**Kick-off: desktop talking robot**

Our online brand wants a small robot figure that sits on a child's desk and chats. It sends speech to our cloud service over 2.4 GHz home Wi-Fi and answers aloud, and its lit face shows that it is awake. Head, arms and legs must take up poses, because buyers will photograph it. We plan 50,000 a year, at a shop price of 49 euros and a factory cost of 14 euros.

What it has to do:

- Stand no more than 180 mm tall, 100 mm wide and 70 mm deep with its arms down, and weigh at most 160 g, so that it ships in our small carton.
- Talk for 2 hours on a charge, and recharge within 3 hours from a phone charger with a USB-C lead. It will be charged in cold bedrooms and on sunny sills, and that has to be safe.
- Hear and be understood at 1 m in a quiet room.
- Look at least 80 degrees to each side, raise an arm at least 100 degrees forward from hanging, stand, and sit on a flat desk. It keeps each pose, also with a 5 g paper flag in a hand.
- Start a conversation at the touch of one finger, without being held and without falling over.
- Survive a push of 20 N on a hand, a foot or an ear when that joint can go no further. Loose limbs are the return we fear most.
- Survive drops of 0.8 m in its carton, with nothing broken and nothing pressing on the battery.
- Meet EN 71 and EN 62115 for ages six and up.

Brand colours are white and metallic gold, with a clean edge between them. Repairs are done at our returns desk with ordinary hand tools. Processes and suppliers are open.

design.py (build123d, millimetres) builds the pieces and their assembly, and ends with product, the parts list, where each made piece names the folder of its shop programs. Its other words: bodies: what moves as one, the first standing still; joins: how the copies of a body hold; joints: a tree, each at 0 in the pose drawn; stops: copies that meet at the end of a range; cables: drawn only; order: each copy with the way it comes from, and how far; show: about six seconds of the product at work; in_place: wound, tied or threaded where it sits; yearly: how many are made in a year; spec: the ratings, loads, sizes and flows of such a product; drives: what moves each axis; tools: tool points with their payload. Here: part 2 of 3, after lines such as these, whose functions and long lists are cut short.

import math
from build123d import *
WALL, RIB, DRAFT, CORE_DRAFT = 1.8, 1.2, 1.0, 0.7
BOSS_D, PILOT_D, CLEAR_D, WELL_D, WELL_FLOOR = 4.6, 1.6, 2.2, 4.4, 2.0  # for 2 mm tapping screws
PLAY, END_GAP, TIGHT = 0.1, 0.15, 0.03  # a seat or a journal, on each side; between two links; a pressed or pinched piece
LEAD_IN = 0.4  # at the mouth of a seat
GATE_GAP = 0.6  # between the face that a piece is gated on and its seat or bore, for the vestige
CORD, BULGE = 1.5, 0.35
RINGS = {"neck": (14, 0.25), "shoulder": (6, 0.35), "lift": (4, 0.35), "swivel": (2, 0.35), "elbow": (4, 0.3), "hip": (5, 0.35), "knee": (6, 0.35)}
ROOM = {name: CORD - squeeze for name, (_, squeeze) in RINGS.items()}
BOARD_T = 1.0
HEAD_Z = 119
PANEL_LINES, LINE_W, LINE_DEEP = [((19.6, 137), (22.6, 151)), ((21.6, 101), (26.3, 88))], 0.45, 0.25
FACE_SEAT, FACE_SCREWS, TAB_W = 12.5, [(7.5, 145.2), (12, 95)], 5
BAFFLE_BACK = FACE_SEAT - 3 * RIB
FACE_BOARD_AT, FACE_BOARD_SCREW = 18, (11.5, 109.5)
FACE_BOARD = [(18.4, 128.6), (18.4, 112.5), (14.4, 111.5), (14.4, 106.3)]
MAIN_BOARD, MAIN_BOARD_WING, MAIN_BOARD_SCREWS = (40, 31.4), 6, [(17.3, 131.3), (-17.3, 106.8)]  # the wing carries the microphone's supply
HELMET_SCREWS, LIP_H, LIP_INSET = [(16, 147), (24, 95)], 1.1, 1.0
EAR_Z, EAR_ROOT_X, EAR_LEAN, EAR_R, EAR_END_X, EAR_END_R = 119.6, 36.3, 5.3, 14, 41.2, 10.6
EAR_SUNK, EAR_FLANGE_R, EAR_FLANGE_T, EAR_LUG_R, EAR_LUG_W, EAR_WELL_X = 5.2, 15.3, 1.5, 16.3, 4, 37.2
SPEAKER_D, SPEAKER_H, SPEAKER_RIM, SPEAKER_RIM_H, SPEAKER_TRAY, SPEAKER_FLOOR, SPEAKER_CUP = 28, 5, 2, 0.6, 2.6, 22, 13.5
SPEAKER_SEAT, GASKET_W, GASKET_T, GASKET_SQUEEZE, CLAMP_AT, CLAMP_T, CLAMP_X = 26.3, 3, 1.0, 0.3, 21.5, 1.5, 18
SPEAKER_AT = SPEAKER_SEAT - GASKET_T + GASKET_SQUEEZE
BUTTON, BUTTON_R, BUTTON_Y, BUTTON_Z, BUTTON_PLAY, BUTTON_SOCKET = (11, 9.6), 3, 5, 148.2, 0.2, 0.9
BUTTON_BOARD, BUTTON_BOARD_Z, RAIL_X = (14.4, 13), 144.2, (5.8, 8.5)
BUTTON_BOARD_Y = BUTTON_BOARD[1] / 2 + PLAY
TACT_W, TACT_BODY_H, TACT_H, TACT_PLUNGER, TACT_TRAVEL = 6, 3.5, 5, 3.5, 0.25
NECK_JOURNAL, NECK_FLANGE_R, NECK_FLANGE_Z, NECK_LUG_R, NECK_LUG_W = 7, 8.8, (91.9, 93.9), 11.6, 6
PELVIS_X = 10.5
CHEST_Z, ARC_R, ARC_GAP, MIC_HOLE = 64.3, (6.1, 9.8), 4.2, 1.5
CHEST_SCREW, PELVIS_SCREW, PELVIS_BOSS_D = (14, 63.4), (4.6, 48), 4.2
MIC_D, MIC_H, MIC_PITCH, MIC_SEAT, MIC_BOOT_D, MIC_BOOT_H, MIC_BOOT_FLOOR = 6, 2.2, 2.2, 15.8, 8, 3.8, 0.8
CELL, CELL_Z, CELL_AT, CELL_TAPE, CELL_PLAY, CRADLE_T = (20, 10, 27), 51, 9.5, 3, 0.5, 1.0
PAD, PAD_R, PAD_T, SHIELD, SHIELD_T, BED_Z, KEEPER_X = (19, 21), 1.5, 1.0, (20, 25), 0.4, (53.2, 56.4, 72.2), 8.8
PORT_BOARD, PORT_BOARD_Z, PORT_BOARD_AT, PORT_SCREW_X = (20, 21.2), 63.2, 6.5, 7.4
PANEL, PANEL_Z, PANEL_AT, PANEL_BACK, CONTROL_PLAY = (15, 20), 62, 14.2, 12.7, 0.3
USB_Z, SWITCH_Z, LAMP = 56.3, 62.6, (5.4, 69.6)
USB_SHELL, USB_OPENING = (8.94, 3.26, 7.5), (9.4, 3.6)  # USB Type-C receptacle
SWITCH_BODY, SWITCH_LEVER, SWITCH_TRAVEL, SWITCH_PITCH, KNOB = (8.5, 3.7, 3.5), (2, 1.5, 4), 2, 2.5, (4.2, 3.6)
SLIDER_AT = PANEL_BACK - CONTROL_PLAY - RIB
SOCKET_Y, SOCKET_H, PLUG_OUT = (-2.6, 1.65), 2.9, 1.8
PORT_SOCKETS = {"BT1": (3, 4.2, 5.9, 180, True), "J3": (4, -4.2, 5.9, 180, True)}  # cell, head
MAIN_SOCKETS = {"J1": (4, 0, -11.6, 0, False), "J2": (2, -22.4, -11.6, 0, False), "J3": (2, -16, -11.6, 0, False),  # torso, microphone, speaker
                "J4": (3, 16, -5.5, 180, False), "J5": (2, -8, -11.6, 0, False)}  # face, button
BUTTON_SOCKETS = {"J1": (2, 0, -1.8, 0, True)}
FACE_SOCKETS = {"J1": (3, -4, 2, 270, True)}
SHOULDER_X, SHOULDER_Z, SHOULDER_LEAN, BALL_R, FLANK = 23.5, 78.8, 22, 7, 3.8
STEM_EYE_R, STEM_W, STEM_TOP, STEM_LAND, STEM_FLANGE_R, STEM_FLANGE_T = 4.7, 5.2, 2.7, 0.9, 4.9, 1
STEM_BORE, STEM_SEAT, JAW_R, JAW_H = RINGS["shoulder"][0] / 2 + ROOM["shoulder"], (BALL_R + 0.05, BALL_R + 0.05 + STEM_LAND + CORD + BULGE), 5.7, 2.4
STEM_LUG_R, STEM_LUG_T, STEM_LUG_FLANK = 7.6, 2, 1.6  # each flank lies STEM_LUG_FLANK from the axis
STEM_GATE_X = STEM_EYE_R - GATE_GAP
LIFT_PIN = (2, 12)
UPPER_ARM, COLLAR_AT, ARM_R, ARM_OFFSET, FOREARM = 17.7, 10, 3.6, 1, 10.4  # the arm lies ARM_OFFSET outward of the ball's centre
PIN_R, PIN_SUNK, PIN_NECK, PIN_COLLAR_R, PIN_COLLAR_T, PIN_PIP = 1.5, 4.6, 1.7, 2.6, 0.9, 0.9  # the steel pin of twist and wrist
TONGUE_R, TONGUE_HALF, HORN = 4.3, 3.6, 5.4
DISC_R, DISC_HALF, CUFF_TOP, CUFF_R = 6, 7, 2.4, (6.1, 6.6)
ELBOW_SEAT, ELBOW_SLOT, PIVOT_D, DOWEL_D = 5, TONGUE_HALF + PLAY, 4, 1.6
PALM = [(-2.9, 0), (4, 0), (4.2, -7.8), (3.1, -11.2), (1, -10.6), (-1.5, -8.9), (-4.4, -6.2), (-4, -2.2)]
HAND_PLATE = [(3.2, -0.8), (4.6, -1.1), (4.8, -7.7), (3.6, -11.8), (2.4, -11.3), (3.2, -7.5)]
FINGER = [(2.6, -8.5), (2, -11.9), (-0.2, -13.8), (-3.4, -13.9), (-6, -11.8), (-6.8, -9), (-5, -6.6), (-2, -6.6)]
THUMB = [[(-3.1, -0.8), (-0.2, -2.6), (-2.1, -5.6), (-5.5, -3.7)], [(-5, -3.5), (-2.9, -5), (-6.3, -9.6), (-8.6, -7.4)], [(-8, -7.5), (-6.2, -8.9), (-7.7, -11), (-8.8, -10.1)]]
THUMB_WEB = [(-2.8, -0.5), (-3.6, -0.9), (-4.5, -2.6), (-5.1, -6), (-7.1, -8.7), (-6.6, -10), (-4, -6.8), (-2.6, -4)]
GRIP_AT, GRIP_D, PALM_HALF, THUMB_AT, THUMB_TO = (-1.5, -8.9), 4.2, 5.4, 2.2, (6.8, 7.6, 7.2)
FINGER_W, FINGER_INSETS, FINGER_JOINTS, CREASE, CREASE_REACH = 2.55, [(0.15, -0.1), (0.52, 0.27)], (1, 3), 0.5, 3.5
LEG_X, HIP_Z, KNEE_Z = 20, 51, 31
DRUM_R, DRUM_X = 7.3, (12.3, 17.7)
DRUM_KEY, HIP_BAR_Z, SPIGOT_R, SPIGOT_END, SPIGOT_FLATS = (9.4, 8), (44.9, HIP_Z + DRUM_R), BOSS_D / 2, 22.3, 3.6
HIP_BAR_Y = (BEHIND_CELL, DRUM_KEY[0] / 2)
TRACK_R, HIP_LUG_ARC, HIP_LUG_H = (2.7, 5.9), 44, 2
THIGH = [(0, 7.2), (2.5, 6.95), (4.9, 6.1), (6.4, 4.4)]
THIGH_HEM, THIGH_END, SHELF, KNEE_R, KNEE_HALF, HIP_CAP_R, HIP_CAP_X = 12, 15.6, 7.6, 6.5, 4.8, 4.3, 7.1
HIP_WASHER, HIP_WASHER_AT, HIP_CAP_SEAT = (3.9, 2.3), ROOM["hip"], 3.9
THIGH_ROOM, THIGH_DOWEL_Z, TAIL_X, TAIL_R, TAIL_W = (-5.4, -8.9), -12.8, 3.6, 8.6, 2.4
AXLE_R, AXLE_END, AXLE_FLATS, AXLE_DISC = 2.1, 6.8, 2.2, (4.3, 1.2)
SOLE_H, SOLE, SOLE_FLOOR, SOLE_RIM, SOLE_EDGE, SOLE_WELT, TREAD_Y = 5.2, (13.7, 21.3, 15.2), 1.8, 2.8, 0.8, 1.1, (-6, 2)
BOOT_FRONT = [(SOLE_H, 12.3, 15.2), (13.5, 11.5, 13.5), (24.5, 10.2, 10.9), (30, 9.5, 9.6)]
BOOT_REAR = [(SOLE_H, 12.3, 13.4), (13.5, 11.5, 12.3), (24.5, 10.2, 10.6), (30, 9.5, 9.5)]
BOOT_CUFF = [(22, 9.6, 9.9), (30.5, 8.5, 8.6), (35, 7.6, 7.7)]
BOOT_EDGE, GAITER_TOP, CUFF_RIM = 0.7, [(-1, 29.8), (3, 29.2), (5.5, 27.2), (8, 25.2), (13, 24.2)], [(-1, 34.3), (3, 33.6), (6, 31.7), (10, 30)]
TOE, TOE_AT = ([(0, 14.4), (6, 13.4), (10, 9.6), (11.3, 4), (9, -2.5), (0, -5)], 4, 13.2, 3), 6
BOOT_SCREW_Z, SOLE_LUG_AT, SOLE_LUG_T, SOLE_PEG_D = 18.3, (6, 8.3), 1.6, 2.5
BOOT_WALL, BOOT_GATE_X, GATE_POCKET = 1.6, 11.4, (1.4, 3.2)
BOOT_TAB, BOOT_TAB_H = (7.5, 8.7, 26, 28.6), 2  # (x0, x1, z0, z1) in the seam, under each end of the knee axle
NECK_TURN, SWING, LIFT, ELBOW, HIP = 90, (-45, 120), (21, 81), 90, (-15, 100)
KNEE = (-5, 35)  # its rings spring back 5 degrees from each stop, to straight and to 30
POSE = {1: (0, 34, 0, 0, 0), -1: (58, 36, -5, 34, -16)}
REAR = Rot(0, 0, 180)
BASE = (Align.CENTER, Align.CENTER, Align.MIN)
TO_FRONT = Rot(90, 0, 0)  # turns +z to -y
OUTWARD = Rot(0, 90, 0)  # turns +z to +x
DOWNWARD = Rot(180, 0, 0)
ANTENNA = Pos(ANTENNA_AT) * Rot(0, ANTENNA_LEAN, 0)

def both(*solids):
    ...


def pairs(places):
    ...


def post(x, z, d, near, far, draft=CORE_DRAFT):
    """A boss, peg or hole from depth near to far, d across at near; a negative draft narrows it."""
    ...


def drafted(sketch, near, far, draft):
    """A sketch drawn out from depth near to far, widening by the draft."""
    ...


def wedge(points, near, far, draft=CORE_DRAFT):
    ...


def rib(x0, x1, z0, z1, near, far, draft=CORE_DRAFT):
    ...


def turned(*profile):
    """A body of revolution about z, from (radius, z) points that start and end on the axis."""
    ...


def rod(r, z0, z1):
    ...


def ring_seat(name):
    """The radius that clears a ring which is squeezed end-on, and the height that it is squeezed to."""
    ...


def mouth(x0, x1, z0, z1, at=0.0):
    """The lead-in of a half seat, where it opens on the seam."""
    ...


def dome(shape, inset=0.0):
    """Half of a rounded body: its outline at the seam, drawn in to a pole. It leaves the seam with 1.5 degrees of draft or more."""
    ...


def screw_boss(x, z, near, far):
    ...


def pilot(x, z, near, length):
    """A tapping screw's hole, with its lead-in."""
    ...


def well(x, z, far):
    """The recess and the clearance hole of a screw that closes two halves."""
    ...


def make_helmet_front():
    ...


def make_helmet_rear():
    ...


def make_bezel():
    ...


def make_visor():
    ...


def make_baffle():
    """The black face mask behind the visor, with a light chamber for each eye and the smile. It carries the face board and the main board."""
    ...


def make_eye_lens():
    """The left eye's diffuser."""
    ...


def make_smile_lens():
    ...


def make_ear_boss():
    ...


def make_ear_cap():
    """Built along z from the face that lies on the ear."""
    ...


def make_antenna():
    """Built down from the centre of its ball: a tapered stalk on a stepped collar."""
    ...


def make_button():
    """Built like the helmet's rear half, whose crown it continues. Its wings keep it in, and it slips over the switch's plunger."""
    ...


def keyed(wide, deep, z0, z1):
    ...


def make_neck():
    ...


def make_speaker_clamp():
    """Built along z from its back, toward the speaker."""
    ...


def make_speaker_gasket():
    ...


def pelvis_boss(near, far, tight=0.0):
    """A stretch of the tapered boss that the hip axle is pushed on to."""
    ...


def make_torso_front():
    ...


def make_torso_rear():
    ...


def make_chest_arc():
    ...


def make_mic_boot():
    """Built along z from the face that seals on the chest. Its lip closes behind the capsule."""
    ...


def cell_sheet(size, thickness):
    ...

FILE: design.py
def make_cell_pad():
    return cell_sheet(PAD, PAD_T)


def make_cell_shield():
    """It keeps the port board's sockets and pins off the cell's pouch."""
    return cell_sheet(SHIELD, SHIELD_T)


def make_slider():
    """Built along z from the back of its flange, which keeps it behind the panel. It slips over the switch's lever, whose own ends stop it."""
    lever_end = PORT_BOARD_AT + SWITCH_BODY[2] + SWITCH_LEVER[2]
    with BuildPart() as slider:
        Box(KNOB[0] + 2 * SWITCH_TRAVEL - CONTROL_PLAY, KNOB[1] + 2, RIB, align=BASE)
        Box(*KNOB, PANEL_AT + 1.2 - SLIDER_AT, align=BASE)
        chamfer(slider.faces().sort_by(Axis.Z)[-1].edges(), 0.4)
        Box(SWITCH_LEVER[0] + 1.5 * PLAY, SWITCH_LEVER[1] + 1.5 * PLAY, lever_end - SLIDER_AT, align=BASE, mode=Mode.SUBTRACT)
    return slider.part


# ---------------------------------------------------------------- Arms

def stem_core():
    return OUTWARD * turned((0, -26), (1.35, -26), (1.05, -STEM_EYE_R - 0.4), (0, -STEM_EYE_R - 0.4))


def make_shoulder_stem():
    """The left one. The eye lies at the ball's centre, with a ring in each face; the stem runs along -x into the torso, with a ring in its groove."""
    (near, far), root = STEM_SEAT, RINGS["shoulder"][0] / 2
    land, end, hub = STEM_BORE - PLAY, far + STEM_FLANGE_T, RINGS["lift"][0]
    with BuildPart() as stem:
        with BuildSketch(Plane.XZ):
            Circle(STEM_EYE_R)
            Polygon((0, -STEM_EYE_R), (0, STEM_TOP), (-near, STEM_TOP), (-near, -STEM_EYE_R), align=None)
            split(bisect_by=Plane.YZ.offset(STEM_GATE_X), keep=Keep.BOTTOM)
        extrude(amount=STEM_W / 2, both=True)
        add(OUTWARD * turned((0, -near), (land, -near), (land, -near - STEM_LAND), (root, -near - STEM_LAND), (root, -far),
                             (STEM_FLANGE_R, -far), (STEM_FLANGE_R, LEAD_IN - end), (STEM_FLANGE_R - LEAD_IN, -end), (0, -end)))
        with BuildSketch(Plane.YZ.offset(-far - STEM_LUG_T)):  # the stop lug: it hangs plumb at half swing, and a flank lies level at each end
            flare = math.radians(90 - (SWING[1] - SWING[0]) / 2)
            flank = [(STEM_LUG_FLANK / math.cos(flare) + down * math.tan(flare), -down) for down in (2, 9)]
            Polygon(*flank, *[(-y, z) for y, z in flank[::-1]], align=None, rotation=sum(SWING) / 2)
            Circle(STEM_LUG_R, mode=Mode.INTERSECT)
        extrude(amount=STEM_LUG_T, dir=(1, 0, 0))
        floor = STEM_W / 2 + PLAY - ROOM["lift"]
        groove = post(0, 0, hub + 2 * (CORD + BULGE), floor, 4, 0) + rib(0, STEM_EYE_R, -2, 2, floor, 4, 0) - post(0, 0, hub, 0, 5, 0)  # open at the flat
        add([post(0, 0, LIFT_PIN[0] + PLAY, -4, 4, 0), groove, groove.mirror(Plane.XZ), stem_core()], mode=Mode.SUBTRACT)
    return stem.part


def ball_pocket():
    """The room for the stem's eye; its two walls are the lift's stops, and its mouth flares to lead the rings in."""
    r, top, fan = STEM_EYE_R + 0.05, STEM_TOP + 0.03, math.radians(LIFT[1] - SHOULDER_LEAN)
    knee, low, half = top * math.tan(fan / 2), STEM_EYE_R + 9 * math.tan(math.radians(SHOULDER_LEAN - LIFT[0])), STEM_W / 2 + PLAY
    with BuildPart() as pocket:
        for x, wide in ((-8, half + 0.1), (5, half - 0.06)):
            with BuildSketch(Plane.YZ.offset(x)):
                Rectangle(2 * wide, 30)
        loft()
        flare = TO_FRONT * turned((BALL_R - 1.6, -half), (BALL_R - 1.6, half), (BALL_R + 2, half + 2), (BALL_R + 2, -half - 2))
        add(flare & rib(-9, -2, -6, r, -6, 6, 0))
        with BuildSketch(Plane.XZ):
            Polygon((-9, -low), (PLAY, -r), (knee, top), (knee - 9 * math.cos(fan), top + 9 * math.sin(fan)), (-9, 11), align=None)
            with Locations((PLAY, 0)):
                Circle(r)
        extrude(amount=6, both=True, mode=Mode.INTERSECT)
    return pocket.solid()


def ball_pin_hole():
    """It is countersunk where the pin starts."""
    r, end = (LIFT_PIN[0] - TIGHT) / 2, LIFT_PIN[1] - BALL_R + 0.4
    return TO_FRONT * turned((0, -30), (r + LEAD_IN, -30), (r + LEAD_IN, 0.2 - BALL_R), (r, 0.2 + LEAD_IN - BALL_R), (r, end), (0, end))


def make_swivel_pin():
    """The steel pin that an elbow or a hand twists on, built along z from its limb's face. Its ring sits on the pip, and it has no stop that a child could twist off."""
    top, pip = PIN_NECK + PIN_COLLAR_T, RINGS["swivel"][0] / 2
    with BuildPart() as pin:  # the knurl on its shank is drawn as a plain press fit
        add(turned((0, -PIN_SUNK), (PIN_R - 0.3, -PIN_SUNK), (PIN_R, 0.4 - PIN_SUNK), (PIN_R, PIN_NECK), (PIN_COLLAR_R, PIN_NECK), (PIN_COLLAR_R, top), (pip, top), (pip, top + PIN_PIP), (0, top + PIN_PIP)))
        fillet([edge for edge in pin.edges().filter_by(GeomType.CIRCLE) if edge.radius > PIN_R + 0.1], 0.2)
    return pin.part


def pin_hole():
    """That pin's hole in the limb, with its lead-in. The pin stops on its floor."""
    r = PIN_R - TIGHT / 2
    return turned((0, -PIN_SUNK), (r, -PIN_SUNK), (r, -0.3), (r + 0.25, 0), (r + 0.25, 30), (0, 30))


def pin_seat():
    """The room that two halves leave for that pin, and for the ring that presses its collar on the ledge."""
    r, end = RINGS["swivel"][0] / 2 + CORD + BULGE, PIN_NECK + PIN_COLLAR_T + ROOM["swivel"]
    return turned((0, -1), (PIN_R + PLAY, -1), (PIN_R + PLAY, PIN_NECK), (r, PIN_NECK), (r, end), (0, end)).fuse(mouth(-r, r, PIN_NECK, end))


def twist_pin_hole():
    return Pos(ARM_OFFSET, 0, -COLLAR_AT) * DOWNWARD * pin_hole()


def make_upper_arm():
    """The shoulder ball and the arm."""
    with BuildPart() as arm:
        with BuildSketch(Plane.XZ):
            with BuildLine():
                side = Spline((ARM_OFFSET + ARM_R + 0.3, -3), (ARM_OFFSET + ARM_R - 0.1, -7), (ARM_OFFSET + ARM_R - 0.1, -8.5), (ARM_OFFSET + ARM_R + 0.1, -COLLAR_AT))
                Polyline(side @ 1, (ARM_OFFSET, -COLLAR_AT), (ARM_OFFSET, -3), side @ 0)
            make_face()
        revolve(axis=Axis((ARM_OFFSET, 0, 0), (0, 0, 1)))
        Sphere(BALL_R)
        fillet(arm.edges(Select.NEW), 1.5)
        add([ball_pocket(), ball_pin_hole(), twist_pin_hole()], mode=Mode.SUBTRACT)
    return arm.part


KNUCKLE_DOWELS, CUFF_DOWELS = pairs([(3.55, 2.1)]), pairs([(4.6, -7.6)])


def twist_seat():
    return Pos(0, 0, UPPER_ARM - COLLAR_AT) * Rot(0, 180, 0) * pin_seat()


def knuckle_half():
    """Built about the elbow: a flared collar, and a tongue whose horn and flank stop the forearm."""
    top, bore = UPPER_ARM - COLLAR_AT - END_GAP, PIVOT_D / 2 + 0.13
    r, floor = PIVOT_D / 2 + 0.07 + ROOM["elbow"], ELBOW_SLOT - CORD - BULGE
    with BuildSketch() as tongue:
        Circle(TONGUE_R)
        Polygon((-HORN, 3.6), (-TONGUE_R + 0.1, -0.8), (0, -CUFF_TOP), (HORN, -CUFF_TOP), (HORN, DISC_R + 1), (-HORN, DISC_R + 1), align=None)
    with BuildPart() as half:
        add([drafted(tongue.sketch, 0, TONGUE_HALF, -CORE_DRAFT), rib(-9, 9, DISC_R + 0.2, 9, 0, 9, 0)])
        add(turned((0, top), (ARM_R + 0.5, top), (4.45, DISC_R + 0.8), (4.5, DISC_R), (4.9, 4.9), (5.7, 3.6), (7, 1), (7, -5), (0, -5)), mode=Mode.INTERSECT)
        add(twist_seat(), mode=Mode.SUBTRACT)
        add(TO_FRONT * turned((0, -1), (bore, -1), (bore, floor), (r, floor), (r, TONGUE_HALF - LEAD_IN), (r + 0.3, TONGUE_HALF), (0, TONGUE_HALF)), mode=Mode.SUBTRACT)  # the seat of the elbow's ring
    return half.part


def make_knuckle_socket_half():
    with BuildPart() as half:
        add(knuckle_half())
        add([post(x, z, DOWEL_D - 0.2, -1, 1.2, 0) for x, z in KNUCKLE_DOWELS], mode=Mode.SUBTRACT)
    return half.part


def make_knuckle_peg_half():
    with BuildPart() as half:
        add(knuckle_half().mirror(Plane.XZ))
        add([post(x, z, DOWEL_D - 0.3, 0, 1, 0) for x, z in KNUCKLE_DOWELS])
    return half.part


def elbow_slot():
    """The room under a forearm's disc. Its floor stops the elbow when bent, its step when straight."""
    return wedge([(-12, -HORN - 0.05), (TONGUE_R + 0.2, -HORN - 0.05), (TONGUE_R + 0.2, -CUFF_TOP - 0.03), (12, -CUFF_TOP - 0.03), (12, 12), (-12, 12)], -1, ELBOW_SLOT, -CORE_DRAFT)


def wrist_seat():
    return Pos(0, 0, -FOREARM - END_GAP) * pin_seat()


def cuff_half():
    rim, belly = CUFF_R
    with BuildPart() as half:
        with BuildSketch(Plane.XZ) as cuff:
            with BuildLine():
                side = ThreePointArc((rim, -CUFF_TOP), (belly, -(CUFF_TOP + FOREARM) / 2), (rim, -FOREARM))
                Polyline(side @ 1, (0, -FOREARM), (0, -CUFF_TOP), side @ 0)
            make_face()
            fillet(cuff.vertices().group_by(Axis.X)[-1], 0.6)
        revolve(axis=Axis.Z, revolution_arc=-180)
    return half.part


def forearm_half():
    with BuildPart() as half:
        add(cuff_half())
        add(post(0, 0, 2 * DISC_R + 0.1, 1, DISC_HALF, -DRAFT))
        fillet(half.faces().sort_by(Axis.Y)[0].edges(), 0.4)
        add([elbow_slot(), wrist_seat()], mode=Mode.SUBTRACT)
    return half.part


def make_forearm_front():
    """The elbow's ring sits at the root of its pivot."""
    with BuildPart() as half:
        add(forearm_half())
        add(post(0, 0, 7.8, 3, DISC_HALF - WALL, -DRAFT) - post(0, 0, 5.6, 2, DISC_HALF, DRAFT), mode=Mode.SUBTRACT)  # cored against sink
        add(TO_FRONT * turned((0, -ELBOW_SLOT), (PIVOT_D / 2 - 0.3, -ELBOW_SLOT), (PIVOT_D / 2, LEAD_IN - ELBOW_SLOT), (PIVOT_D / 2 + 0.08, ELBOW_SLOT + 0.1), (0, ELBOW_SLOT + 0.1)))  # the elbow's pivot; its screw seats it on the rear half
        add([pilot(0, 0, -ELBOW_SLOT, 8.9), *(post(x, z, DOWEL_D, -1, 2.3, 0) for x, z in CUFF_DOWELS)], mode=Mode.SUBTRACT)
    return half.part


def make_forearm_rear():
    with BuildPart() as half:
        add(forearm_half())
        add([post(0, 0, WELL_D - 0.1, ELBOW_SEAT, 8, 0), post(0, 0, CLEAR_D, 0, 6, 0)], mode=Mode.SUBTRACT)
        add([post(x, z, DOWEL_D - 0.1, -2, 0, 0) for x, z in CUFF_DOWELS])
        mirror(about=Plane.XZ, mode=Mode.REPLACE)
    return half.part


def segment(points, near, far, inset=0.0):
    """One bevelled block of the hand."""
    with BuildSketch() as sketch:
        Polygon(*points, align=None)
        offset(amount=-inset, kind=Kind.INTERSECTION)
    block = drafted(sketch.sketch, near, far, -DRAFT)
    return block.chamfer(0.3, None, block.faces().sort_by(Axis.Y)[0].edges())


def crease(corner, inset, near):
    """The notch of a finger's joint, at that corner of its outline."""
    outward = (Vector(corner) - Vector(GRIP_AT)).normalized()
    at = Vector(corner) - outward * (inset + CREASE)
    return wedge([(p.X, p.Y) for p in (at, at + outward.rotate(Axis.Z, -40) * CREASE_REACH, at + outward.rotate(Axis.Z, 40) * CREASE_REACH)], near, 8, DRAFT)


def make_hand():
    """The left fist, built down from the wrist."""
    with BuildPart() as hand:
        add([segment(PALM, 0, PALM_HALF), segment(HAND_PLATE, 0, PALM_HALF + 0.4)])
        mirror(about=Plane.XZ)
        for k, (front, rear) in enumerate(FINGER_INSETS):  # each finger is a step shorter than the one nearer the middle
            add([segment(FINGER, k * FINGER_W, (k + 1) * FINGER_W, front), segment(FINGER, k * FINGER_W, (k + 1) * FINGER_W, rear).mirror(Plane.XZ)])
            for corner in (FINGER[joint] for joint in FINGER_JOINTS):
                add([crease(corner, front, k * FINGER_W), crease(corner, rear, k * FINGER_W).mirror(Plane.XZ)], mode=Mode.SUBTRACT)
        add([segment(points, THUMB_AT, far) for points, far in zip(THUMB, THUMB_TO)])
        add(wedge(THUMB_WEB, 0, THUMB_AT + 0.1, 0))
        grip = post(*GRIP_AT, GRIP_D, 0, 8, DRAFT)
        add([grip, grip.mirror(Plane.XZ), pin_hole()], mode=Mode.SUBTRACT)
    return hand.part


def other_hand(piece):
    """The same piece for the robot's right side."""
    with BuildPart() as twin:
        add(piece)
        mirror(about=Plane.YZ, mode=Mode.REPLACE)
    return twin.part


def make_right_eye_lens():
    return other_hand(make_eye_lens())


def make_right_upper_arm():
    return other_hand(make_upper_arm())


def make_right_forearm_front():
    return other_hand(make_forearm_front())


def make_right_forearm_rear():
    return other_hand(make_forearm_rear())


def make_right_hand():
    return other_hand(make_hand())


def make_right_shoulder_stem():
    return other_hand(make_shoulder_stem())


# ---------------------------------------------------------------- Legs

def track_sectors(inner, outer, start, arc):
    """Two opposite sectors round the hip, from that many degrees ahead of plumb."""
    with BuildSketch() as sectors:
        with PolarLocations(0, 2, start_angle=-90 - start - arc):
            Circle(outer, arc_size=arc, align=None)
        Circle(inner, mode=Mode.SUBTRACT)
    return sectors.sketch


def hip_drum():
    """The left one, built along x from the robot's middle, with its key in the pelvis' wall. The thigh rubs on its rim alone, and the thigh's two lugs run in its two tracks."""
    (back, face), (wide, high) = DRUM_X, DRUM_KEY
    sunk, tracks = face - 2 * PLAY, track_sectors(*TRACK_R, HIP[0] - HIP_LUG_ARC / 2, HIP[1] - HIP[0] + HIP_LUG_ARC)
    with BuildPart() as drum:
        add(OUTWARD * turned((0, back), (DRUM_R, back), (DRUM_R - 0.08, face), (0, face)))
        fillet(drum.faces().sort_by(Axis.X)[-1].edges(), 0.5)
        add(Pos(back + 10, 0, 0) * keyed(20, 20, -10, 10), mode=Mode.INTERSECT)  # draft on its back
        add(OUTWARD * rod(TRACK_R[1], sunk, face), mode=Mode.SUBTRACT)
        extrude(Plane.YZ.offset(face) * tracks, amount=3, dir=(-1, 0, 0), mode=Mode.SUBTRACT)
        add(OUTWARD * turned((0, sunk), (SPIGOT_R, sunk), (SPIGOT_R - 0.05, SPIGOT_END - 0.2), (SPIGOT_R - 0.25, SPIGOT_END), (0, SPIGOT_END)))
        add([rib(LEG_X + HIP_WASHER_AT - 0.1, 30, side * SPIGOT_FLATS / 2, side * 5, -5, 5, 0) for side in (1, -1)], mode=Mode.SUBTRACT)
        add(Pos(PELVIS_X + 1.5, 0, 0) * keyed(3, wide, -high / 2, high / 2))
        add(Pos(SPIGOT_END, 0, 0) * Rot(0, 0, -90) * pilot(0, 0, 0, 9.5), mode=Mode.SUBTRACT)
    return drum.part


def hip_bar_holes():
    return both(pelvis_boss(-HIP_BAR_Y[1] - 1, 0, TIGHT))


def make_hip_axle():
    """Both drums are one moulding. A bar behind the cell ties them, and takes the moment when the legs are spread or squeezed."""
    (near, far), high = HIP_BAR_Y, DRUM_KEY[1]
    with BuildPart() as axle:
        add(Pos(0, 0, HIP_Z) * hip_drum())
        mirror(about=Plane.YZ)
        add(REAR * rib(2 * PLAY - PELVIS_X, PELVIS_X - 2 * PLAY, *HIP_BAR_Z, near, far, -DRAFT))
        add(REAR * rib(-PELVIS_X - 1, PELVIS_X + 1, HIP_Z - high / 2 + PLAY, HIP_Z + high / 2 - PLAY, near, far, -DRAFT))
        add(hip_bar_holes(), mode=Mode.SUBTRACT)
    return axle.part


def thigh_section(size=1.0):
    with BuildSketch() as section:
        with BuildLine():
            front = Spline(*[(x * size, y * size) for x, y in THIGH], tangents=[(1, -0.03), (0.3, -1)])
            Polyline(front @ 1, (THIGH[-1][0] * size, 0), (0, 0), front @ 0)
        make_face()
    return section.face()


def thigh_room(top):
    """The hollow of a thigh's half, along x from the seam, round the dowel's boss; and the seat of the knee's disc and ring."""
    knee, (r, squeezed) = KNEE_Z - HIP_Z, ring_seat("knee")
    return [Rot(0, 0, 90) * room for room in (
        *(wedge(pairs([(4.4, top)]) + [(-4.4, -THIGH_HEM + 1), (-4, knee + r + 1), (4, knee + r + 1), (4.4, -THIGH_HEM + 1)], -1, 3, -DRAFT) - post(0, THIGH_DOWEL_Z, BOSS_D - 0.4, -2, 5)).solids(),
        post(0, knee, 2 * r, -1, AXLE_DISC[1] / 2 + squeezed, 0))]

def thigh_half():
    """The hip head, the stepped thigh, and the knee's ball with its stop tail, outward of the seam."""
    knee = KNEE_Z - HIP_Z
    with BuildPart() as step:
        loft([Pos(0, 0, -8) * thigh_section(0.95), Pos(0, 0, -THIGH_END - 0.5) * thigh_section(0.86)])
        add(OUTWARD * turned((0, 0), (THIGH_END, 0), (THIGH_END - 0.15, 8), (0, 8)), mode=Mode.INTERSECT)
    with BuildPart() as half:
        extrude(thigh_section(), amount=THIGH_HEM + 1, dir=(0, 0, -1))
        revolve(thigh_section(), axis=Axis.X, revolution_arc=90)
        add(OUTWARD * turned((0, 0), (THIGH_HEM, 0), (THIGH_HEM - 0.15, 8), (0, 8)), mode=Mode.INTERSECT)
        add(step.part)
        mirror(about=Plane.XZ)
        add(Pos(0, 0, knee) * OUTWARD * Solid.make_sphere(KNEE_R) & rib(0, KNEE_HALF, -30, 0, -9, 9, 0))
        add(Rot(0, 0, 90) * rib(-TAIL_W / 2, TAIL_W / 2, knee - TAIL_R, knee - 4, 0, KNEE_HALF - 0.2, -0.6))
        add(Pos(0, 0, knee) * OUTWARD * rod(AXLE_R + PLAY, -1, 8), mode=Mode.SUBTRACT)
    return half.part


def make_thigh_outer():
    bore = ring_seat("hip")[0]
    with BuildPart() as half:
        add(thigh_half())
        add([*thigh_room(THIGH_ROOM[0]), Pos(0, 0, THIGH_DOWEL_Z) * OUTWARD * rod(DOWEL_D / 2 + 0.05, -1, 2.6)], mode=Mode.SUBTRACT)
        add(OUTWARD * turned((0, -1), (bore - 0.05, -1), (bore, HIP_CAP_SEAT), (HIP_CAP_R + 0.07, HIP_CAP_SEAT), (HIP_CAP_R + 0.11, 8), (0, 8)), mode=Mode.SUBTRACT)
    return half.part


def make_thigh_inner():
    """It turns on the drum's spigot, and its lugs run in the drum's tracks."""
    face, lugs = LEG_X - DRUM_X[1], track_sectors(TRACK_R[0] + 0.25, TRACK_R[1] - 0.25, -HIP_LUG_ARC / 2, HIP_LUG_ARC)
    with BuildPart() as half:
        add(thigh_half())
        add([*thigh_room(THIGH_ROOM[1]), Rot(0, 0, 90) * rib(-9, 9, -SHELF, 9, face, 9, DRAFT)], mode=Mode.SUBTRACT)
        extrude(Plane.YZ.offset(face - 0.3) * lugs, amount=HIP_LUG_H + 0.3, dir=(1, 0, 0))
        add(Pos(0, 0, THIGH_DOWEL_Z) * OUTWARD * rod(DOWEL_D / 2, -2.2, 0))
        add(OUTWARD * turned((0, -1), (SPIGOT_R + 0.1, -1), (SPIGOT_R + 0.1, face - 0.3), (SPIGOT_R + 0.35, face), (0, face)), mode=Mode.SUBTRACT)
        mirror(about=Plane.YZ, mode=Mode.REPLACE)
    return half.part


def gate_flat(name):
    """Where the rim of a piece that turns in that ring's seat is cut flat for its gate."""
    return ring_seat(name)[0] - GATE_GAP


def make_hip_washer():
    """Seated on the spigot's end, it sets the ring's squeeze; keyed on its flats, it keeps the thigh from working the screw loose."""
    with BuildPart() as washer:
        Cylinder(*HIP_WASHER, align=BASE)
        Cylinder(CLEAR_D / 2, HIP_WASHER[1], align=BASE, mode=Mode.SUBTRACT)
        with BuildSketch():
            Circle(SPIGOT_R + 0.03)
            Rectangle(SPIGOT_FLATS + 0.1, 9, mode=Mode.INTERSECT)
        extrude(amount=SPIGOT_END - LEG_X - HIP_WASHER_AT, mode=Mode.SUBTRACT)
        split(bisect_by=Plane.YZ.offset(gate_flat("hip")), keep=Keep.BOTTOM)
    return washer.part


def make_hip_cap():
    high = HIP_CAP_X - HIP_CAP_SEAT
    with BuildPart() as cap:
        Cone(HIP_CAP_R, HIP_CAP_R - 0.04, high, align=BASE)
        fillet(cap.faces().sort_by(Axis.Z)[-1].edges(), 0.6)
        Cone(HIP_CAP_R - RIB, HIP_CAP_R - RIB - 0.05, high - 1.4, align=BASE, mode=Mode.SUBTRACT)
        with BuildSketch(Plane.XY.offset(high)):
            Circle(2.6)
            Circle(2.6 - LINE_W, mode=Mode.SUBTRACT)
        extrude(amount=-LINE_DEEP, mode=Mode.SUBTRACT)
    return cap.part


def make_knee_axle():
    """Built along z from the middle of its disc, which a ring grips from each side. The boot's halves pinch its flats."""
    r, thick = AXLE_DISC
    with BuildPart() as axle:
        add(turned((0, 0), (r, 0), (r, thick / 2), (AXLE_R, thick / 2), (AXLE_R - 0.07, AXLE_END - 0.3), (AXLE_R - 0.37, AXLE_END), (0, AXLE_END)))
        add([rib(-3, 3, KNEE_HALF, AXLE_END + 1, *depths, 0) for depths in ((AXLE_FLATS / 2, 3), (-3, -AXLE_FLATS / 2))], mode=Mode.SUBTRACT)
        mirror(about=Plane.XY)
        split(bisect_by=Plane.YZ.offset(gate_flat("knee")), keep=Keep.BOTTOM)
    return axle.part


def oval(z, half, depth, way=-1, lean=0.03):
    """Half of a full oval, from side to side round the front (or the back); it leaves the middle with draft."""
    points = []
    for k in range(15):
        c, s = math.cos(k * math.pi / 14), math.sin(k * math.pi / 14)
        reach = (abs(c) ** 3.2 + abs(s) ** 3.2) ** (-1 / 3.2)
        points.append(Vector(half * reach * c * (1 - lean * reach * s), way * depth * reach * s, z))
    return Edge.make_spline(points, [(-lean, way, 0), (-lean, -way, 0)], parameters=list(range(15)))


def shaft(rows, ruled=False):
    ovals = [oval(*row) for row in rows]
    return Solid.make_loft([Wire([e, Edge.make_line(e @ 1, e @ 0)]) for e in ovals], ruled)


def above(profile):
    """All that lies over a (depth, z) line in the side view."""
    with BuildPart() as room:
        with BuildSketch(Plane.YZ):
            with BuildLine():
                line = Spline(*[(-depth, z) for depth, z in profile])
                Polyline(line @ 1, (-profile[-1][0], 40), (-profile[0][0], 40), line @ 0)
            make_face()
        extrude(amount=15, both=True)
    return room.part


def boot_room(rows, toe, wall):
    """The boot's inside, open toward the sole."""
    (_, half, depth), shin = rows[:2]
    with BuildPart() as room:
        add(shaft([(-9, half - wall, depth - wall), (SOLE_H, half - wall, depth - wall), (shin[0], shin[1] - wall, shin[2] - wall),
                   (23, 9.6 - wall, 10 - wall), (28.8 - wall, 8.8 - wall, 8.9 - wall), (29.6 - wall, 4.5, 4.5)], ruled=True))
        if toe:
            add(Pos(0, -TOE_AT, 0) * dome(TOE, wall))
    return room.part


def knee_seat():
    """The room for the thigh's ball, and the slots that pinch the axle's flats. These lie level, so that the knee's torque acts along the seam and doesn't pry it open."""
    end, flat = AXLE_END + PLAY, AXLE_FLATS / 2 - TIGHT
    with BuildPart() as seat:
        add(Pos(0, 0, KNEE_Z) * OUTWARD * Solid.make_sphere(KNEE_R + 0.25) & rib(-KNEE_HALF - 2 * PLAY, KNEE_HALF + 2 * PLAY, 20, 40, -1, 9, -CORE_DRAFT))
        add([rib(-end, end, KNEE_Z - flat, KNEE_Z + flat, -1, AXLE_R, 0), mouth(LEAD_IN - AXLE_END, AXLE_END - LEAD_IN, KNEE_Z - flat, KNEE_Z + flat)])
    return seat.part


def knee_stop(angle, low, high):
    """The rib that the thigh's tail meets, that many degrees from straight."""
    bend = math.radians(abs(angle))
    return rib(TAIL_X - RIB / 2, TAIL_X + RIB / 2, low, high, TAIL_R * math.sin(bend) + TAIL_W / 2 * math.cos(bend), 15)


def boot_tabs():
    """They reach past the seam from the rear half, and keep the knee's torque from sliding one half on the other."""
    with BuildPart() as tab:
        add(REAR * rib(*BOOT_TAB, 0, BOOT_TAB_H, -DRAFT))
        chamfer(tab.faces().sort_by(Axis.Y)[-1].edges(), LEAD_IN)
    return both(tab.solid())


def boot_notches():
    """Their seats in the front half: close above and below, and open to the inside."""
    x0, x1, z0, z1 = BOOT_TAB
    return both(rib(x0 - RIB, x1 + PLAY, z0, z1, 0, BOOT_TAB_H + 2 * PLAY, -DRAFT))


def under_boot():
    return rib(-20, 20, -10, SOLE_H, 0, 30, 0)


def boot_tier(rows, top):
    """The gaiter or the cuff, with its rim rounded."""
    with BuildPart() as tier:
        add(shaft(rows))
        add(above(top), mode=Mode.SUBTRACT)
        fillet([edge for edge in tier.edges(Select.LAST) if edge.center().Y < -1 and abs(edge.center().X) > 1], BOOT_EDGE)
    return tier.part


def boot_shell(rows, toe):
    with BuildPart() as shell:
        add([boot_tier(rows, GAITER_TOP), boot_tier(BOOT_CUFF, CUFF_RIM)])
        if toe:
            add(Pos(0, -TOE_AT, 0) * dome(TOE) - under_boot())
            fillet([edge for edge in shell.edges(Select.NEW) if edge.center().Z > SOLE_H + 1], BOOT_EDGE)
        add([boot_room(rows, toe, BOOT_WALL), knee_seat()], mode=Mode.SUBTRACT)
    return shell.part


def make_boot_front():
    with BuildPart() as half:
        add([screw_boss(0, BOOT_SCREW_Z, 0, 15), *both(knee_stop(KNEE[1], BOOT_SCREW_Z + 3, 25.7), post(*SOLE_LUG_AT, BOSS_D, SOLE_LUG_T / 2 + 0.1, 20, 0.5))])
        add(boot_room(BOOT_FRONT, True, 0.8), mode=Mode.INTERSECT)
        add(boot_shell(BOOT_FRONT, True))
        add([pilot(0, BOOT_SCREW_Z, 0, 7), *both(post(*SOLE_LUG_AT, SOLE_PEG_D + 0.2, 0, 12, -0.5)), *boot_notches()], mode=Mode.SUBTRACT)
    return half.part


def make_boot_rear():
    x, z = SOLE_LUG_AT
    peg = Pos(x, 0, z) * TO_FRONT * turned((0, -4), (SOLE_PEG_D / 2 - 0.35, -4), (SOLE_PEG_D / 2 - 0.05, -3.6), (SOLE_PEG_D / 2, 1), (0, 1))
    with BuildPart() as half:
        add([post(0, BOOT_SCREW_Z, WELL_D + 2 * RIB, 0, 15), *both(knee_stop(KNEE[0], BOOT_SCREW_Z + 1, 24), post(x, z, 3.3, SOLE_LUG_T / 2 + 0.1, 15, 0.5))])
        add(boot_room(BOOT_REAR, False, 0.8), mode=Mode.INTERSECT)
        add([boot_shell(BOOT_REAR, False), *both(peg), *boot_tabs()])
        add(well(0, BOOT_SCREW_Z, 16), mode=Mode.SUBTRACT)
    return half.part


def footprint(z0, inset0, z1, inset1):
    half, front, back = SOLE
    return Solid.make_loft([Pos(0, -2, 0) * Wire([oval(z, half - inset, front - 2 - inset, -1, 0), oval(z, half - inset, back + 2 - inset, 1, 0)])
                            for z, inset in ((z0, inset0), (z1, inset1))], ruled=True)


def sole_lug_holes():
    return both(post(*SOLE_LUG_AT, SOLE_PEG_D + 0.1, -40, SOLE_LUG_T / 2 + 0.3, 0))


def make_sole():
    with BuildPart() as tread:
        add(footprint(-1, 3, LINE_DEEP, 3) - footprint(-2, 3.6, 1, 3.6))
        add([rib(-SOLE[0] + 3.5, SOLE[0] - 3.5, -1, LINE_DEEP, -y - 0.3, -y + 0.3, 0) for y in TREAD_Y])
    with BuildPart() as sole:
        add(footprint(0, 0.12, SOLE_H, 0))
        fillet(sole.faces().sort_by(Axis.Z)[-1].edges() + sole.faces().sort_by(Axis.Z)[0].edges(), SOLE_EDGE)
        add(footprint(-1, -1, SOLE_WELT, -1) - footprint(-2, 0.42, SOLE_WELT + 1, 0.3), mode=Mode.SUBTRACT)  # the step along its lower edge
        add([footprint(SOLE_FLOOR, SOLE_RIM, SOLE_H + 1, SOLE_RIM - 0.15), tread.part], mode=Mode.SUBTRACT)
        with BuildSketch(Plane.XY.offset(SOLE_FLOOR)):  # two lugs, which the boot's pegs pass through
            with GridLocations(2 * SOLE_LUG_AT[0], 0, 2, 1):
                Rectangle(5.6, SOLE_LUG_T + 0.1)
        extrude(amount=SOLE_LUG_AT[1] + 2.9 - SOLE_FLOOR, taper=CORE_DRAFT)
        add(sole_lug_holes(), mode=Mode.SUBTRACT)
        with BuildSketch(Plane.XY.offset(SOLE_H)):  # a pocket under each boot half's gate
            with GridLocations(2 * BOOT_GATE_X, 0, 2, 1):
                Rectangle(*GATE_POCKET)
        extrude(amount=-GATE_GAP, mode=Mode.SUBTRACT)
    return sole.part


# ---------------------------------------------------------------- Boards and bought parts

def bare_board(outline, holes, *pins):
    with BuildPart() as board:
        with BuildSketch() as sketch:
            Polygon(*outline, align=None)
            fillet(sketch.vertices(), 1)
            for hole in holes:
                with Locations(hole):
                    Circle(CLEAR_D / 2, mode=Mode.SUBTRACT)
            for places, z, d in pins:
                with Locations(*[(x, y + z) for x, y in places]):
                    Circle(d / 2, mode=Mode.SUBTRACT)
        extrude(amount=BOARD_T)
    return board.part


def corners(wide, high):
    return [(-wide / 2, -high / 2), (wide / 2, -high / 2), (wide / 2, high / 2), (-wide / 2, high / 2)]


FACE_OUTLINE = [(x, z - HEAD_Z) for x, z in FACE_BOARD[::-1]] + [(-x, z - HEAD_Z) for x, z in FACE_BOARD]
FACE_HOLES = [(x, z - HEAD_Z) for x, z in pairs([FACE_BOARD_SCREW])]
MAIN_OUTLINE = [(x - MAIN_BOARD_WING * (x < 0), y) for x, y in corners(*MAIN_BOARD)]
MAIN_HOLES = [(-x, z - HEAD_Z) for x, z in MAIN_BOARD_SCREWS]
PORT_HOLES = pairs([(PORT_SCREW_X, SWITCH_Z - PORT_BOARD_Z)])
SWITCH_PINS = [(k * SWITCH_PITCH, 0) for k in (-1, 0, 1)]
USB_PINS = [(side * x, side * 0.9) for side in (1, -1) for x in (2.6, 0, -2.6)] + pairs([(4.2, 0)])


def make_face_board():
    return bare_board(FACE_OUTLINE, FACE_HOLES)


def make_main_board():
    return bare_board(MAIN_OUTLINE, MAIN_HOLES)


def make_button_board():
    return bare_board(corners(*BUTTON_BOARD), [])


def make_port_board():
    return bare_board(corners(*PORT_BOARD), PORT_HOLES, (SWITCH_PINS, SWITCH_Z - PORT_BOARD_Z, 0.9), (USB_PINS, USB_Z - PORT_BOARD_Z, 0.6))


def plug_nose(ways, over=0.0):
    """The part of a plug that enters its socket, with the two ridges that key it."""
    mouth = SOCKET_Y[0]
    return rib(-ways / 2 - 0.3, ways / 2 + 0.3, 0.5, 2.3 + over, -mouth - 3, -mouth, 0).fuse(rib(-ways / 2 - 0.6, ways / 2 + 0.6, 0.5, 1.2, -mouth - 3, -mouth, 0))


def make_socket(ways):
    with BuildPart() as socket:
        add(rib(-ways / 2 - 1, ways / 2 + 1, 0, SOCKET_H, -SOCKET_Y[1], -SOCKET_Y[0], 0))
        add(plug_nose(ways), mode=Mode.SUBTRACT)
    return socket.part


def make_plug(ways):
    with BuildPart() as plug:
        add([plug_nose(ways, TIGHT), rib(-ways / 2 - 1, ways / 2 + 1, 0.2, SOCKET_H - 0.2, -SOCKET_Y[0], PLUG_OUT - SOCKET_Y[0], 0)])
    return plug.part


def make_usb_socket():
    wide, thick, high = USB_SHELL
    with BuildPart() as socket:
        with BuildSketch():
            SlotOverall(wide, thick)
        extrude(amount=high)
        with BuildSketch(Plane.XY.offset(high)):
            SlotOverall(8.34, 2.56)
        extrude(amount=-6.2, mode=Mode.SUBTRACT)
        Box(6.7, 0.7, high - 1.7, align=BASE)
        with Locations(*USB_PINS):
            Box(0.3, 0.3, 1.4, align=(Align.CENTER, Align.CENTER, Align.MAX))
    return socket.part


def make_switch_body():
    long, wide, high = SWITCH_BODY
    with BuildPart() as body:
        Box(long, wide, high, align=BASE)
        with Locations((0, 0, high)):
            Box(SWITCH_LEVER[0] + SWITCH_TRAVEL, SWITCH_LEVER[1] + 0.2, 2, mode=Mode.SUBTRACT)
        with GridLocations(SWITCH_PITCH, 0, 3, 1):
            Box(0.6, 0.4, 3.2, align=(Align.CENTER, Align.CENTER, Align.MAX))
    return body.part


def make_switch_lever():
    with BuildPart() as lever:
        with Locations((-SWITCH_TRAVEL / 2, 0, SWITCH_BODY[2] - 0.95)):
            Box(*SWITCH_LEVER[:2], SWITCH_LEVER[2] + 0.95, align=BASE)
    return lever.part


def make_tact_body():
    with BuildPart() as body:
        Box(TACT_W, TACT_W, TACT_BODY_H, align=BASE)
        with GridLocations(TACT_W + 1.5, 4.5, 2, 2):
            Box(1.5, 0.7, 0.3, align=BASE)
        add(rod(TACT_PLUNGER / 2 + 0.1, TACT_BODY_H - 0.8 - TACT_TRAVEL, TACT_BODY_H), mode=Mode.SUBTRACT)
    return body.part


def make_tact_plunger():
    with BuildPart() as plunger:
        add(rod(TACT_PLUNGER / 2, TACT_BODY_H - 0.8, TACT_H))
    return plunger.part


def make_mic_can():
    with BuildPart() as can:
        Cylinder(MIC_D / 2, MIC_H, align=BASE)
        fillet(can.edges().group_by(Axis.Z)[-1], 0.25)
        fillet(can.edges().group_by(Axis.Z)[0], 0.15)
        add([rod(MIC_D / 2 - 0.6, 0, 0.2), rod(MIC_D / 2 - 0.2, 0.2, MIC_H - 0.2), rod(0.4, MIC_H - 0.5, MIC_H)], mode=Mode.SUBTRACT)
    return can.part


def make_mic_cloth():
    with BuildPart() as cloth:
        add(rod(2.2, MIC_H, MIC_H + 0.2))
    return cloth.part


def make_mic_board():
    with BuildPart() as board:
        add(rod(MIC_D / 2 - 0.2, 0.2, 0.6))
    return board.part


def make_mic_terminals():
    with BuildPart() as terminals:
        with GridLocations(MIC_PITCH, 0, 2, 1):
            Cylinder(0.65, 0.4)
        with Locations((MIC_PITCH / 2, 0, 0.2)):
            Box(MIC_D / 2 - 0.6 - MIC_PITCH / 2, 0.65, 0.05, align=(Align.MIN, Align.CENTER, Align.MAX))
    return terminals.part


def make_cell():
    wide, thick, high = CELL
    with BuildPart() as cell:
        Box(wide, thick, high - CELL_TAPE, align=BASE)
        fillet(cell.edges().filter_by(Axis.Z), 2.5)
    return cell.part


def make_cell_tape():
    wide, thick, high = CELL
    with BuildPart() as tape:
        with Locations((0, 0, high - CELL_TAPE)):
            Box(wide, thick - 1, CELL_TAPE, align=BASE)
        fillet(tape.edges().group_by(Axis.Z)[-1] + tape.edges().filter_by(Axis.Z), 0.6)
    return tape.part


def make_speaker_basket():
    rim, floor, front = SPEAKER_D / 2 - SPEAKER_RIM - 0.8, SPEAKER_FLOOR / 2, -SPEAKER_RIM_H
    with BuildPart() as basket:
        add(turned((0, -SPEAKER_TRAY), (floor, -SPEAKER_TRAY), (rim, front), (SPEAKER_D / 2 - SPEAKER_RIM, front), (SPEAKER_D / 2 - SPEAKER_RIM, 0), (SPEAKER_D / 2, 0),
                   (SPEAKER_D / 2, front - 0.5), (rim + 0.5, front - 0.5), (floor + 0.4, -SPEAKER_TRAY - 0.5), (SPEAKER_CUP / 2, -SPEAKER_TRAY - 0.5), (SPEAKER_CUP / 2, -SPEAKER_H), (0, -SPEAKER_H)))
        with PolarLocations((SPEAKER_CUP + SPEAKER_FLOOR) / 4, 6):
            Cylinder(1.1, 20, mode=Mode.SUBTRACT)
    return basket.part


def make_speaker_cone():
    rim, front, low = SPEAKER_D / 2 - SPEAKER_RIM - 0.02, -SPEAKER_RIM_H, -SPEAKER_TRAY + 0.6
    line = [(0, low + 1.2), (2.5, low + 0.9), (4.9, low), (rim - 2.8, front), (rim, front)]
    with BuildPart() as cone:
        add(turned(*line, *[(r, z + 0.25) for r, z in line[::-1]]))
    return cone.part


SPEAKER_PADS = [(x, -(SPEAKER_FLOOR + SPEAKER_CUP) / 4, -SPEAKER_TRAY - 1.3) for x in (-1.35, 1.35)]


def make_speaker_terminals():
    with BuildPart() as terminals:
        with Locations((0, SPEAKER_PADS[0][1], -SPEAKER_TRAY - 1.1)):
            Box(5.1, 3.6, 0.6, align=BASE)
        with Locations(*SPEAKER_PADS):
            Cylinder(1, 0.2, align=BASE)
    return terminals.part


def make_screw(length):
    """Pan-head tapping screw, 2 mm, with a cross recess."""
    with BuildPart() as screw:
        add(turned((0, -length), (0.2, -length), (1, 1.6 - length), (1, 0), (1.9, 0), (1.9, 0.96), (1.3, 1.66), (0, 1.66)))
        with Locations((0, 0, 1.66)):
            Box(2, 0.45, 2, mode=Mode.SUBTRACT)
            Box(0.45, 2, 2, mode=Mode.SUBTRACT)
    return screw.part


def make_pin(d, length):
    with BuildPart() as pin:
        Cylinder(d / 2, length)
        chamfer(pin.edges().filter_by(GeomType.CIRCLE), d / 10)
    return pin.part


def make_ring(bore):  # drawn round, as it is bought; fitted, it is squeezed flat
    with BuildPart() as ring:
        Torus((bore + CORD) / 2, CORD / 2)
    return ring.part


# ---------------------------------------------------------------- Places

SIDES = {1: "left", -1: "right"}
HERE = Location()
TO_REAR = REAR * TO_FRONT  # turns +z to +y, and keeps +y up
FACE_PLACE = Pos(0, BOARD_T - FACE_BOARD_AT, HEAD_Z) * TO_FRONT
MAIN_PLACE = Pos(0, -BAFFLE_BACK, HEAD_Z) * TO_REAR
PORT_PLACE = Pos(0, PORT_BOARD_AT - BOARD_T, PORT_BOARD_Z) * TO_REAR
SPEAKER_PLACE = Pos(0, SPEAKER_AT, HEAD_Z) * TO_REAR
MIC_PLACE = Pos(0, MIC_BOOT_FLOOR + MIC_H - MIC_SEAT, CHEST_Z) * TO_FRONT
CELL_PLACE = Pos(0, CELL[1] / 2 - CELL_AT, CELL_Z)
SWITCH_PLACE = Pos(0, PORT_BOARD_AT, SWITCH_Z) * TO_REAR
BUTTON_PLACE = Pos(0, BUTTON_BOARD_Y, BUTTON_BOARD_Z)
TACT_PLACE = Pos(0, BUTTON_Y, BUTTON_BOARD_Z + BOARD_T)


def facing(side):
    return HERE if side > 0 else REAR


def socket_place(board, socket):
    _, x, y, turn, under = socket
    return board * Pos(x, y, 0 if under else BOARD_T) * Rot(0, 0, turn) * Rot(0, 180 * under, 0)


SOCKETS = {"cell": socket_place(PORT_PLACE, PORT_SOCKETS["BT1"]), "microphone": socket_place(MAIN_PLACE, MAIN_SOCKETS["J2"]), "speaker": socket_place(MAIN_PLACE, MAIN_SOCKETS["J3"]),
           "face": socket_place(FACE_PLACE, FACE_SOCKETS["J1"]), "face feed": socket_place(MAIN_PLACE, MAIN_SOCKETS["J4"]),
           "torso": socket_place(PORT_PLACE, PORT_SOCKETS["J3"]), "head": socket_place(MAIN_PLACE, MAIN_SOCKETS["J1"]),
           "button": socket_place(BUTTON_PLACE, BUTTON_SOCKETS["J1"]), "button feed": socket_place(MAIN_PLACE, MAIN_SOCKETS["J5"])}
WAYS = {2: ("microphone", "speaker", "button", "button feed"), 3: ("cell", "face", "face feed"), 4: ("torso", "head")}


def arm_places(side):
    """Where each link of an arm lies in its pose."""
    swing, lift, twist, elbow, wrist = POSE[side]
    lean = math.radians(SHOULDER_LEAN)
    ball = Pos(side * SHOULDER_X, 0, SHOULDER_Z) * Location((0, 0, 0), (math.cos(lean), 0, side * math.sin(lean)), -swing)
    upper = ball * Rot(0, -side * lift, 0)
    knuckle = upper * Pos(side * ARM_OFFSET, 0, -UPPER_ARM) * Rot(0, 0, side * twist)
    forearm = knuckle * Rot(0, side * elbow, 0)
    return {"stem": ball * Rot(0, -side * SHOULDER_LEAN, 0), "upper": upper, "twist": upper * Pos(side * ARM_OFFSET, 0, -COLLAR_AT) * DOWNWARD, "knuckle": knuckle, "forearm": forearm,
            "hand": forearm * Pos(0, 0, -FOREARM - END_GAP) * Rot(0, 0, side * wrist)}


ARM = {side: arm_places(side) for side in SIDES}
EARS = [Pos(0, 0, EAR_Z) * facing(side) for side in SIDES]
HIPS = [Pos(side * LEG_X, 0, HIP_Z) * facing(side) for side in SIDES]
FEET = [Pos(side * LEG_X, 0, 0) for side in SIDES]


if __name__ == "__main__":
    long_screw, short_screw, lift_pin, swivel_pin = make_screw(8), make_screw(6), make_pin(*LIFT_PIN), make_swivel_pin()
    ear_boss, ear_cap, antenna, chest_arc_piece, eye_lens = make_ear_boss(), make_ear_cap(), make_antenna(), make_chest_arc(), make_eye_lens()
    stem, upper_arm, socket_half, peg_half = make_shoulder_stem(), make_upper_arm(), make_knuckle_socket_half(), make_knuckle_peg_half()
    forearm_front, forearm_rear, hand = make_forearm_front(), make_forearm_rear(), make_hand()
    thigh_inner, thigh_outer, hip_washer, hip_cap = make_thigh_inner(), make_thigh_outer(), make_hip_washer(), make_hip_cap()
    knee_axle, boot_front, boot_rear, sole = make_knee_axle(), make_boot_front(), make_boot_rear(), make_sole()
    ring, half, groove = {name: make_ring(bore) for name, (bore, _) in RINGS.items()}, {name: room / 2 for name, room in ROOM.items()}, (CORD + BULGE) / 2
    socket, plug = {ways: make_socket(ways) for ways in WAYS}, {ways: make_plug(ways) for ways in WAYS}
    assembly = Compound(children=[
        HERE * make_torso_front(),  # Torso front-1
        REAR * make_torso_rear(),  # Torso rear-1
        *[Pos(side * x, y + WELL_FLOOR, z) * TO_REAR * long_screw for (x, z), y in ((CHEST_SCREW, 0), (PELVIS_SCREW, HIP_BAR_Y[1])) for side in SIDES],  # Torso screw
        *[Pos(0, 0, CHEST_Z) * Rot(0, turn, 0) * chest_arc_piece for turn in (0, 180)],  # Chest arc
        Pos(0, -MIC_SEAT, CHEST_Z) * TO_REAR * make_mic_boot(),  # Microphone boot-1
        MIC_PLACE * make_mic_can(),  # Microphone can-1
        MIC_PLACE * make_mic_cloth(),  # Microphone cloth-1
        MIC_PLACE * make_mic_board(),  # Microphone board-1
        MIC_PLACE * make_mic_terminals(),  # Microphone terminals-1
        CELL_PLACE * Pos(0, -CELL[1] / 2, (CELL[2] - CELL_TAPE) / 2) * TO_FRONT * make_cell_pad(),  # Cell pad-1
        CELL_PLACE * Pos(0, CELL[1] / 2, SHIELD[1] / 2) * TO_REAR * make_cell_shield(),  # Cell shield-1
        CELL_PLACE * make_cell(),  # Cell-1
        CELL_PLACE * make_cell_tape(),  # Cell protection-1
        PORT_PLACE * make_port_board(),  # Port board-1
        *[PORT_PLACE * Pos(x, y, 0) * DOWNWARD * short_screw for x, y in PORT_HOLES],  # Port board screw
        Pos(0, PORT_BOARD_AT, USB_Z) * TO_REAR * make_usb_socket(),  # USB socket-1
        SWITCH_PLACE * make_switch_body(),  # Slide switch body-1
        SWITCH_PLACE * make_switch_lever(),  # Slide switch lever-1
        SWITCH_PLACE * Pos(-SWITCH_TRAVEL / 2, 0, SLIDER_AT - PORT_BOARD_AT) * make_slider(),  # Switch slider-1
        BUTTON_PLACE * make_button_board(),  # Button board-1
        TACT_PLACE * make_tact_body(),  # Tactile switch body-1
        TACT_PLACE * make_tact_plunger(),  # Tactile switch plunger-1
        REAR * make_button(),  # Talk button-1
        HERE * make_neck(),  # Neck-1
        Pos(0, 0, NECK_FLANGE_Z[0] - groove) * ring["neck"],  # Neck ring-1
        HERE * make_helmet_front(),  # Helmet front-1
        REAR * make_helmet_rear(),  # Helmet rear-1
        *[Pos(x, WELL_FLOOR, z) * TO_REAR * long_screw for x, z in pairs(HELMET_SCREWS)],  # Helmet screw
        HERE * make_bezel(),  # Bezel-1
        HERE * make_visor(),  # Visor-1
        HERE * make_baffle(),  # Light baffle-1
        *[Pos(x, -BAFFLE_BACK, z) * TO_REAR * long_screw for x, z in pairs(FACE_SCREWS)],  # Face screw
        HERE * eye_lens,  # Left eye lens-1
        HERE * other_hand(eye_lens),  # Right eye lens-1
        HERE * make_smile_lens(),  # Smile lens-1
        FACE_PLACE * make_face_board(),  # Face board-1
        *[FACE_PLACE * Pos(x, y, 0) * DOWNWARD * short_screw for x, y in FACE_HOLES],  # Face board screw
        MAIN_PLACE * make_main_board(),  # Main board-1
        *[MAIN_PLACE * Pos(x, y, BOARD_T) * short_screw for x, y in MAIN_HOLES],  # Main board screw
        *[SOCKETS[name] * socket[2] for name in WAYS[2]],  # Two-way socket
        *[SOCKETS[name] * plug[2] for name in WAYS[2]],  # Two-way plug
        *[SOCKETS[name] * socket[3] for name in WAYS[3]],  # Three-way socket
        *[SOCKETS[name] * plug[3] for name in WAYS[3]],  # Three-way plug
        *[SOCKETS[name] * socket[4] for name in WAYS[4]],  # Four-way socket
        *[SOCKETS[name] * plug[4] for name in WAYS[4]],  # Four-way plug
        SPEAKER_PLACE * Pos(0, 0, -GASKET_SQUEEZE) * make_speaker_gasket(),  # Speaker gasket-1
        SPEAKER_PLACE * make_speaker_basket(),  # Speaker basket-1
        SPEAKER_PLACE * make_speaker_cone(),  # Speaker cone-1
        SPEAKER_PLACE * make_speaker_terminals(),  # Speaker terminals-1
        Pos(0, CLAMP_AT - CLAMP_T, HEAD_Z) * TO_REAR * make_speaker_clamp(),  # Speaker clamp-1
        *[Pos(side * CLAMP_X, CLAMP_AT - CLAMP_T, HEAD_Z) * TO_FRONT * short_screw for side in SIDES],  # Speaker screw
        *[ear * ear_boss for ear in EARS],  # Ear boss
        *[ear * Pos(EAR_END_X, 0, 0) * OUTWARD * ear_cap for ear in EARS],  # Ear cap
        *[ear * Pos(EAR_WELL_X - 1.5, 0, 0) * REAR * OUTWARD * short_screw for ear in EARS],  # Ear screw
        *[facing(side) * ANTENNA * antenna for side in SIDES],  # Antenna
        ARM[1]["stem"] * stem,  # Left shoulder stem-1
        ARM[-1]["stem"] * other_hand(stem),  # Right shoulder stem-1
        *[ARM[side]["stem"] * Pos(side * (groove - STEM_SEAT[1]), 0, 0) * OUTWARD * ring["shoulder"] for side in SIDES],  # Shoulder ring

        *[ARM[side]["stem"] * turn * Pos(0, 0, STEM_W / 2 + PLAY - half["lift"]) * ring["lift"] for side in SIDES for turn in (TO_FRONT, TO_REAR)],  # Lift ring
        *[ARM[side]["twist"] * Pos(0, 0, PIN_NECK + PIN_COLLAR_T + half["swivel"]) * ring["swivel"] for side in SIDES],  # Twist ring
        *[ARM[side]["forearm"] * TO_FRONT * Pos(0, 0, ELBOW_SLOT - groove) * ring["elbow"] for side in SIDES],  # Elbow ring
        *[ARM[side]["hand"] * Pos(0, 0, PIN_NECK + PIN_COLLAR_T + half["swivel"]) * ring["swivel"] for side in SIDES],  # Wrist ring
        *[ARM[side][link] * swivel_pin for side in SIDES for link in ("twist", "hand")],  # Swivel pin
        ARM[1]["upper"] * upper_arm,  # Left upper arm-1
        ARM[-1]["upper"] * other_hand(upper_arm),  # Right upper arm-1
        *[ARM[side]["upper"] * Pos(0, BALL_R - 0.4 - LIFT_PIN[1] / 2, 0) * TO_FRONT * lift_pin for side in SIDES],  # Lift pin
        *[ARM[side]["knuckle"] * facing(side) * socket_half for side in SIDES],  # Knuckle socket half
        *[ARM[side]["knuckle"] * facing(side) * peg_half for side in SIDES],  # Knuckle peg half
        ARM[1]["forearm"] * forearm_front,  # Left forearm front-1
        ARM[1]["forearm"] * forearm_rear,  # Left forearm rear-1
        ARM[-1]["forearm"] * other_hand(forearm_front),  # Right forearm front-1
        ARM[-1]["forearm"] * other_hand(forearm_rear),  # Right forearm rear-1
        *[ARM[side]["forearm"] * Pos(0, ELBOW_SEAT, 0) * TO_REAR * long_screw for side in SIDES],  # Elbow screw
        ARM[1]["hand"] * hand,  # Left hand-1
        ARM[-1]["hand"] * other_hand(hand),  # Right hand-1
        HERE * make_hip_axle(),  # Hip axle-1
        *[hip * thigh_inner for hip in HIPS],  # Thigh inner
        *[hip * thigh_outer for hip in HIPS],  # Thigh outer
        *[hip * OUTWARD * Pos(0, 0, half["hip"]) * ring["hip"] for hip in HIPS],  # Hip ring
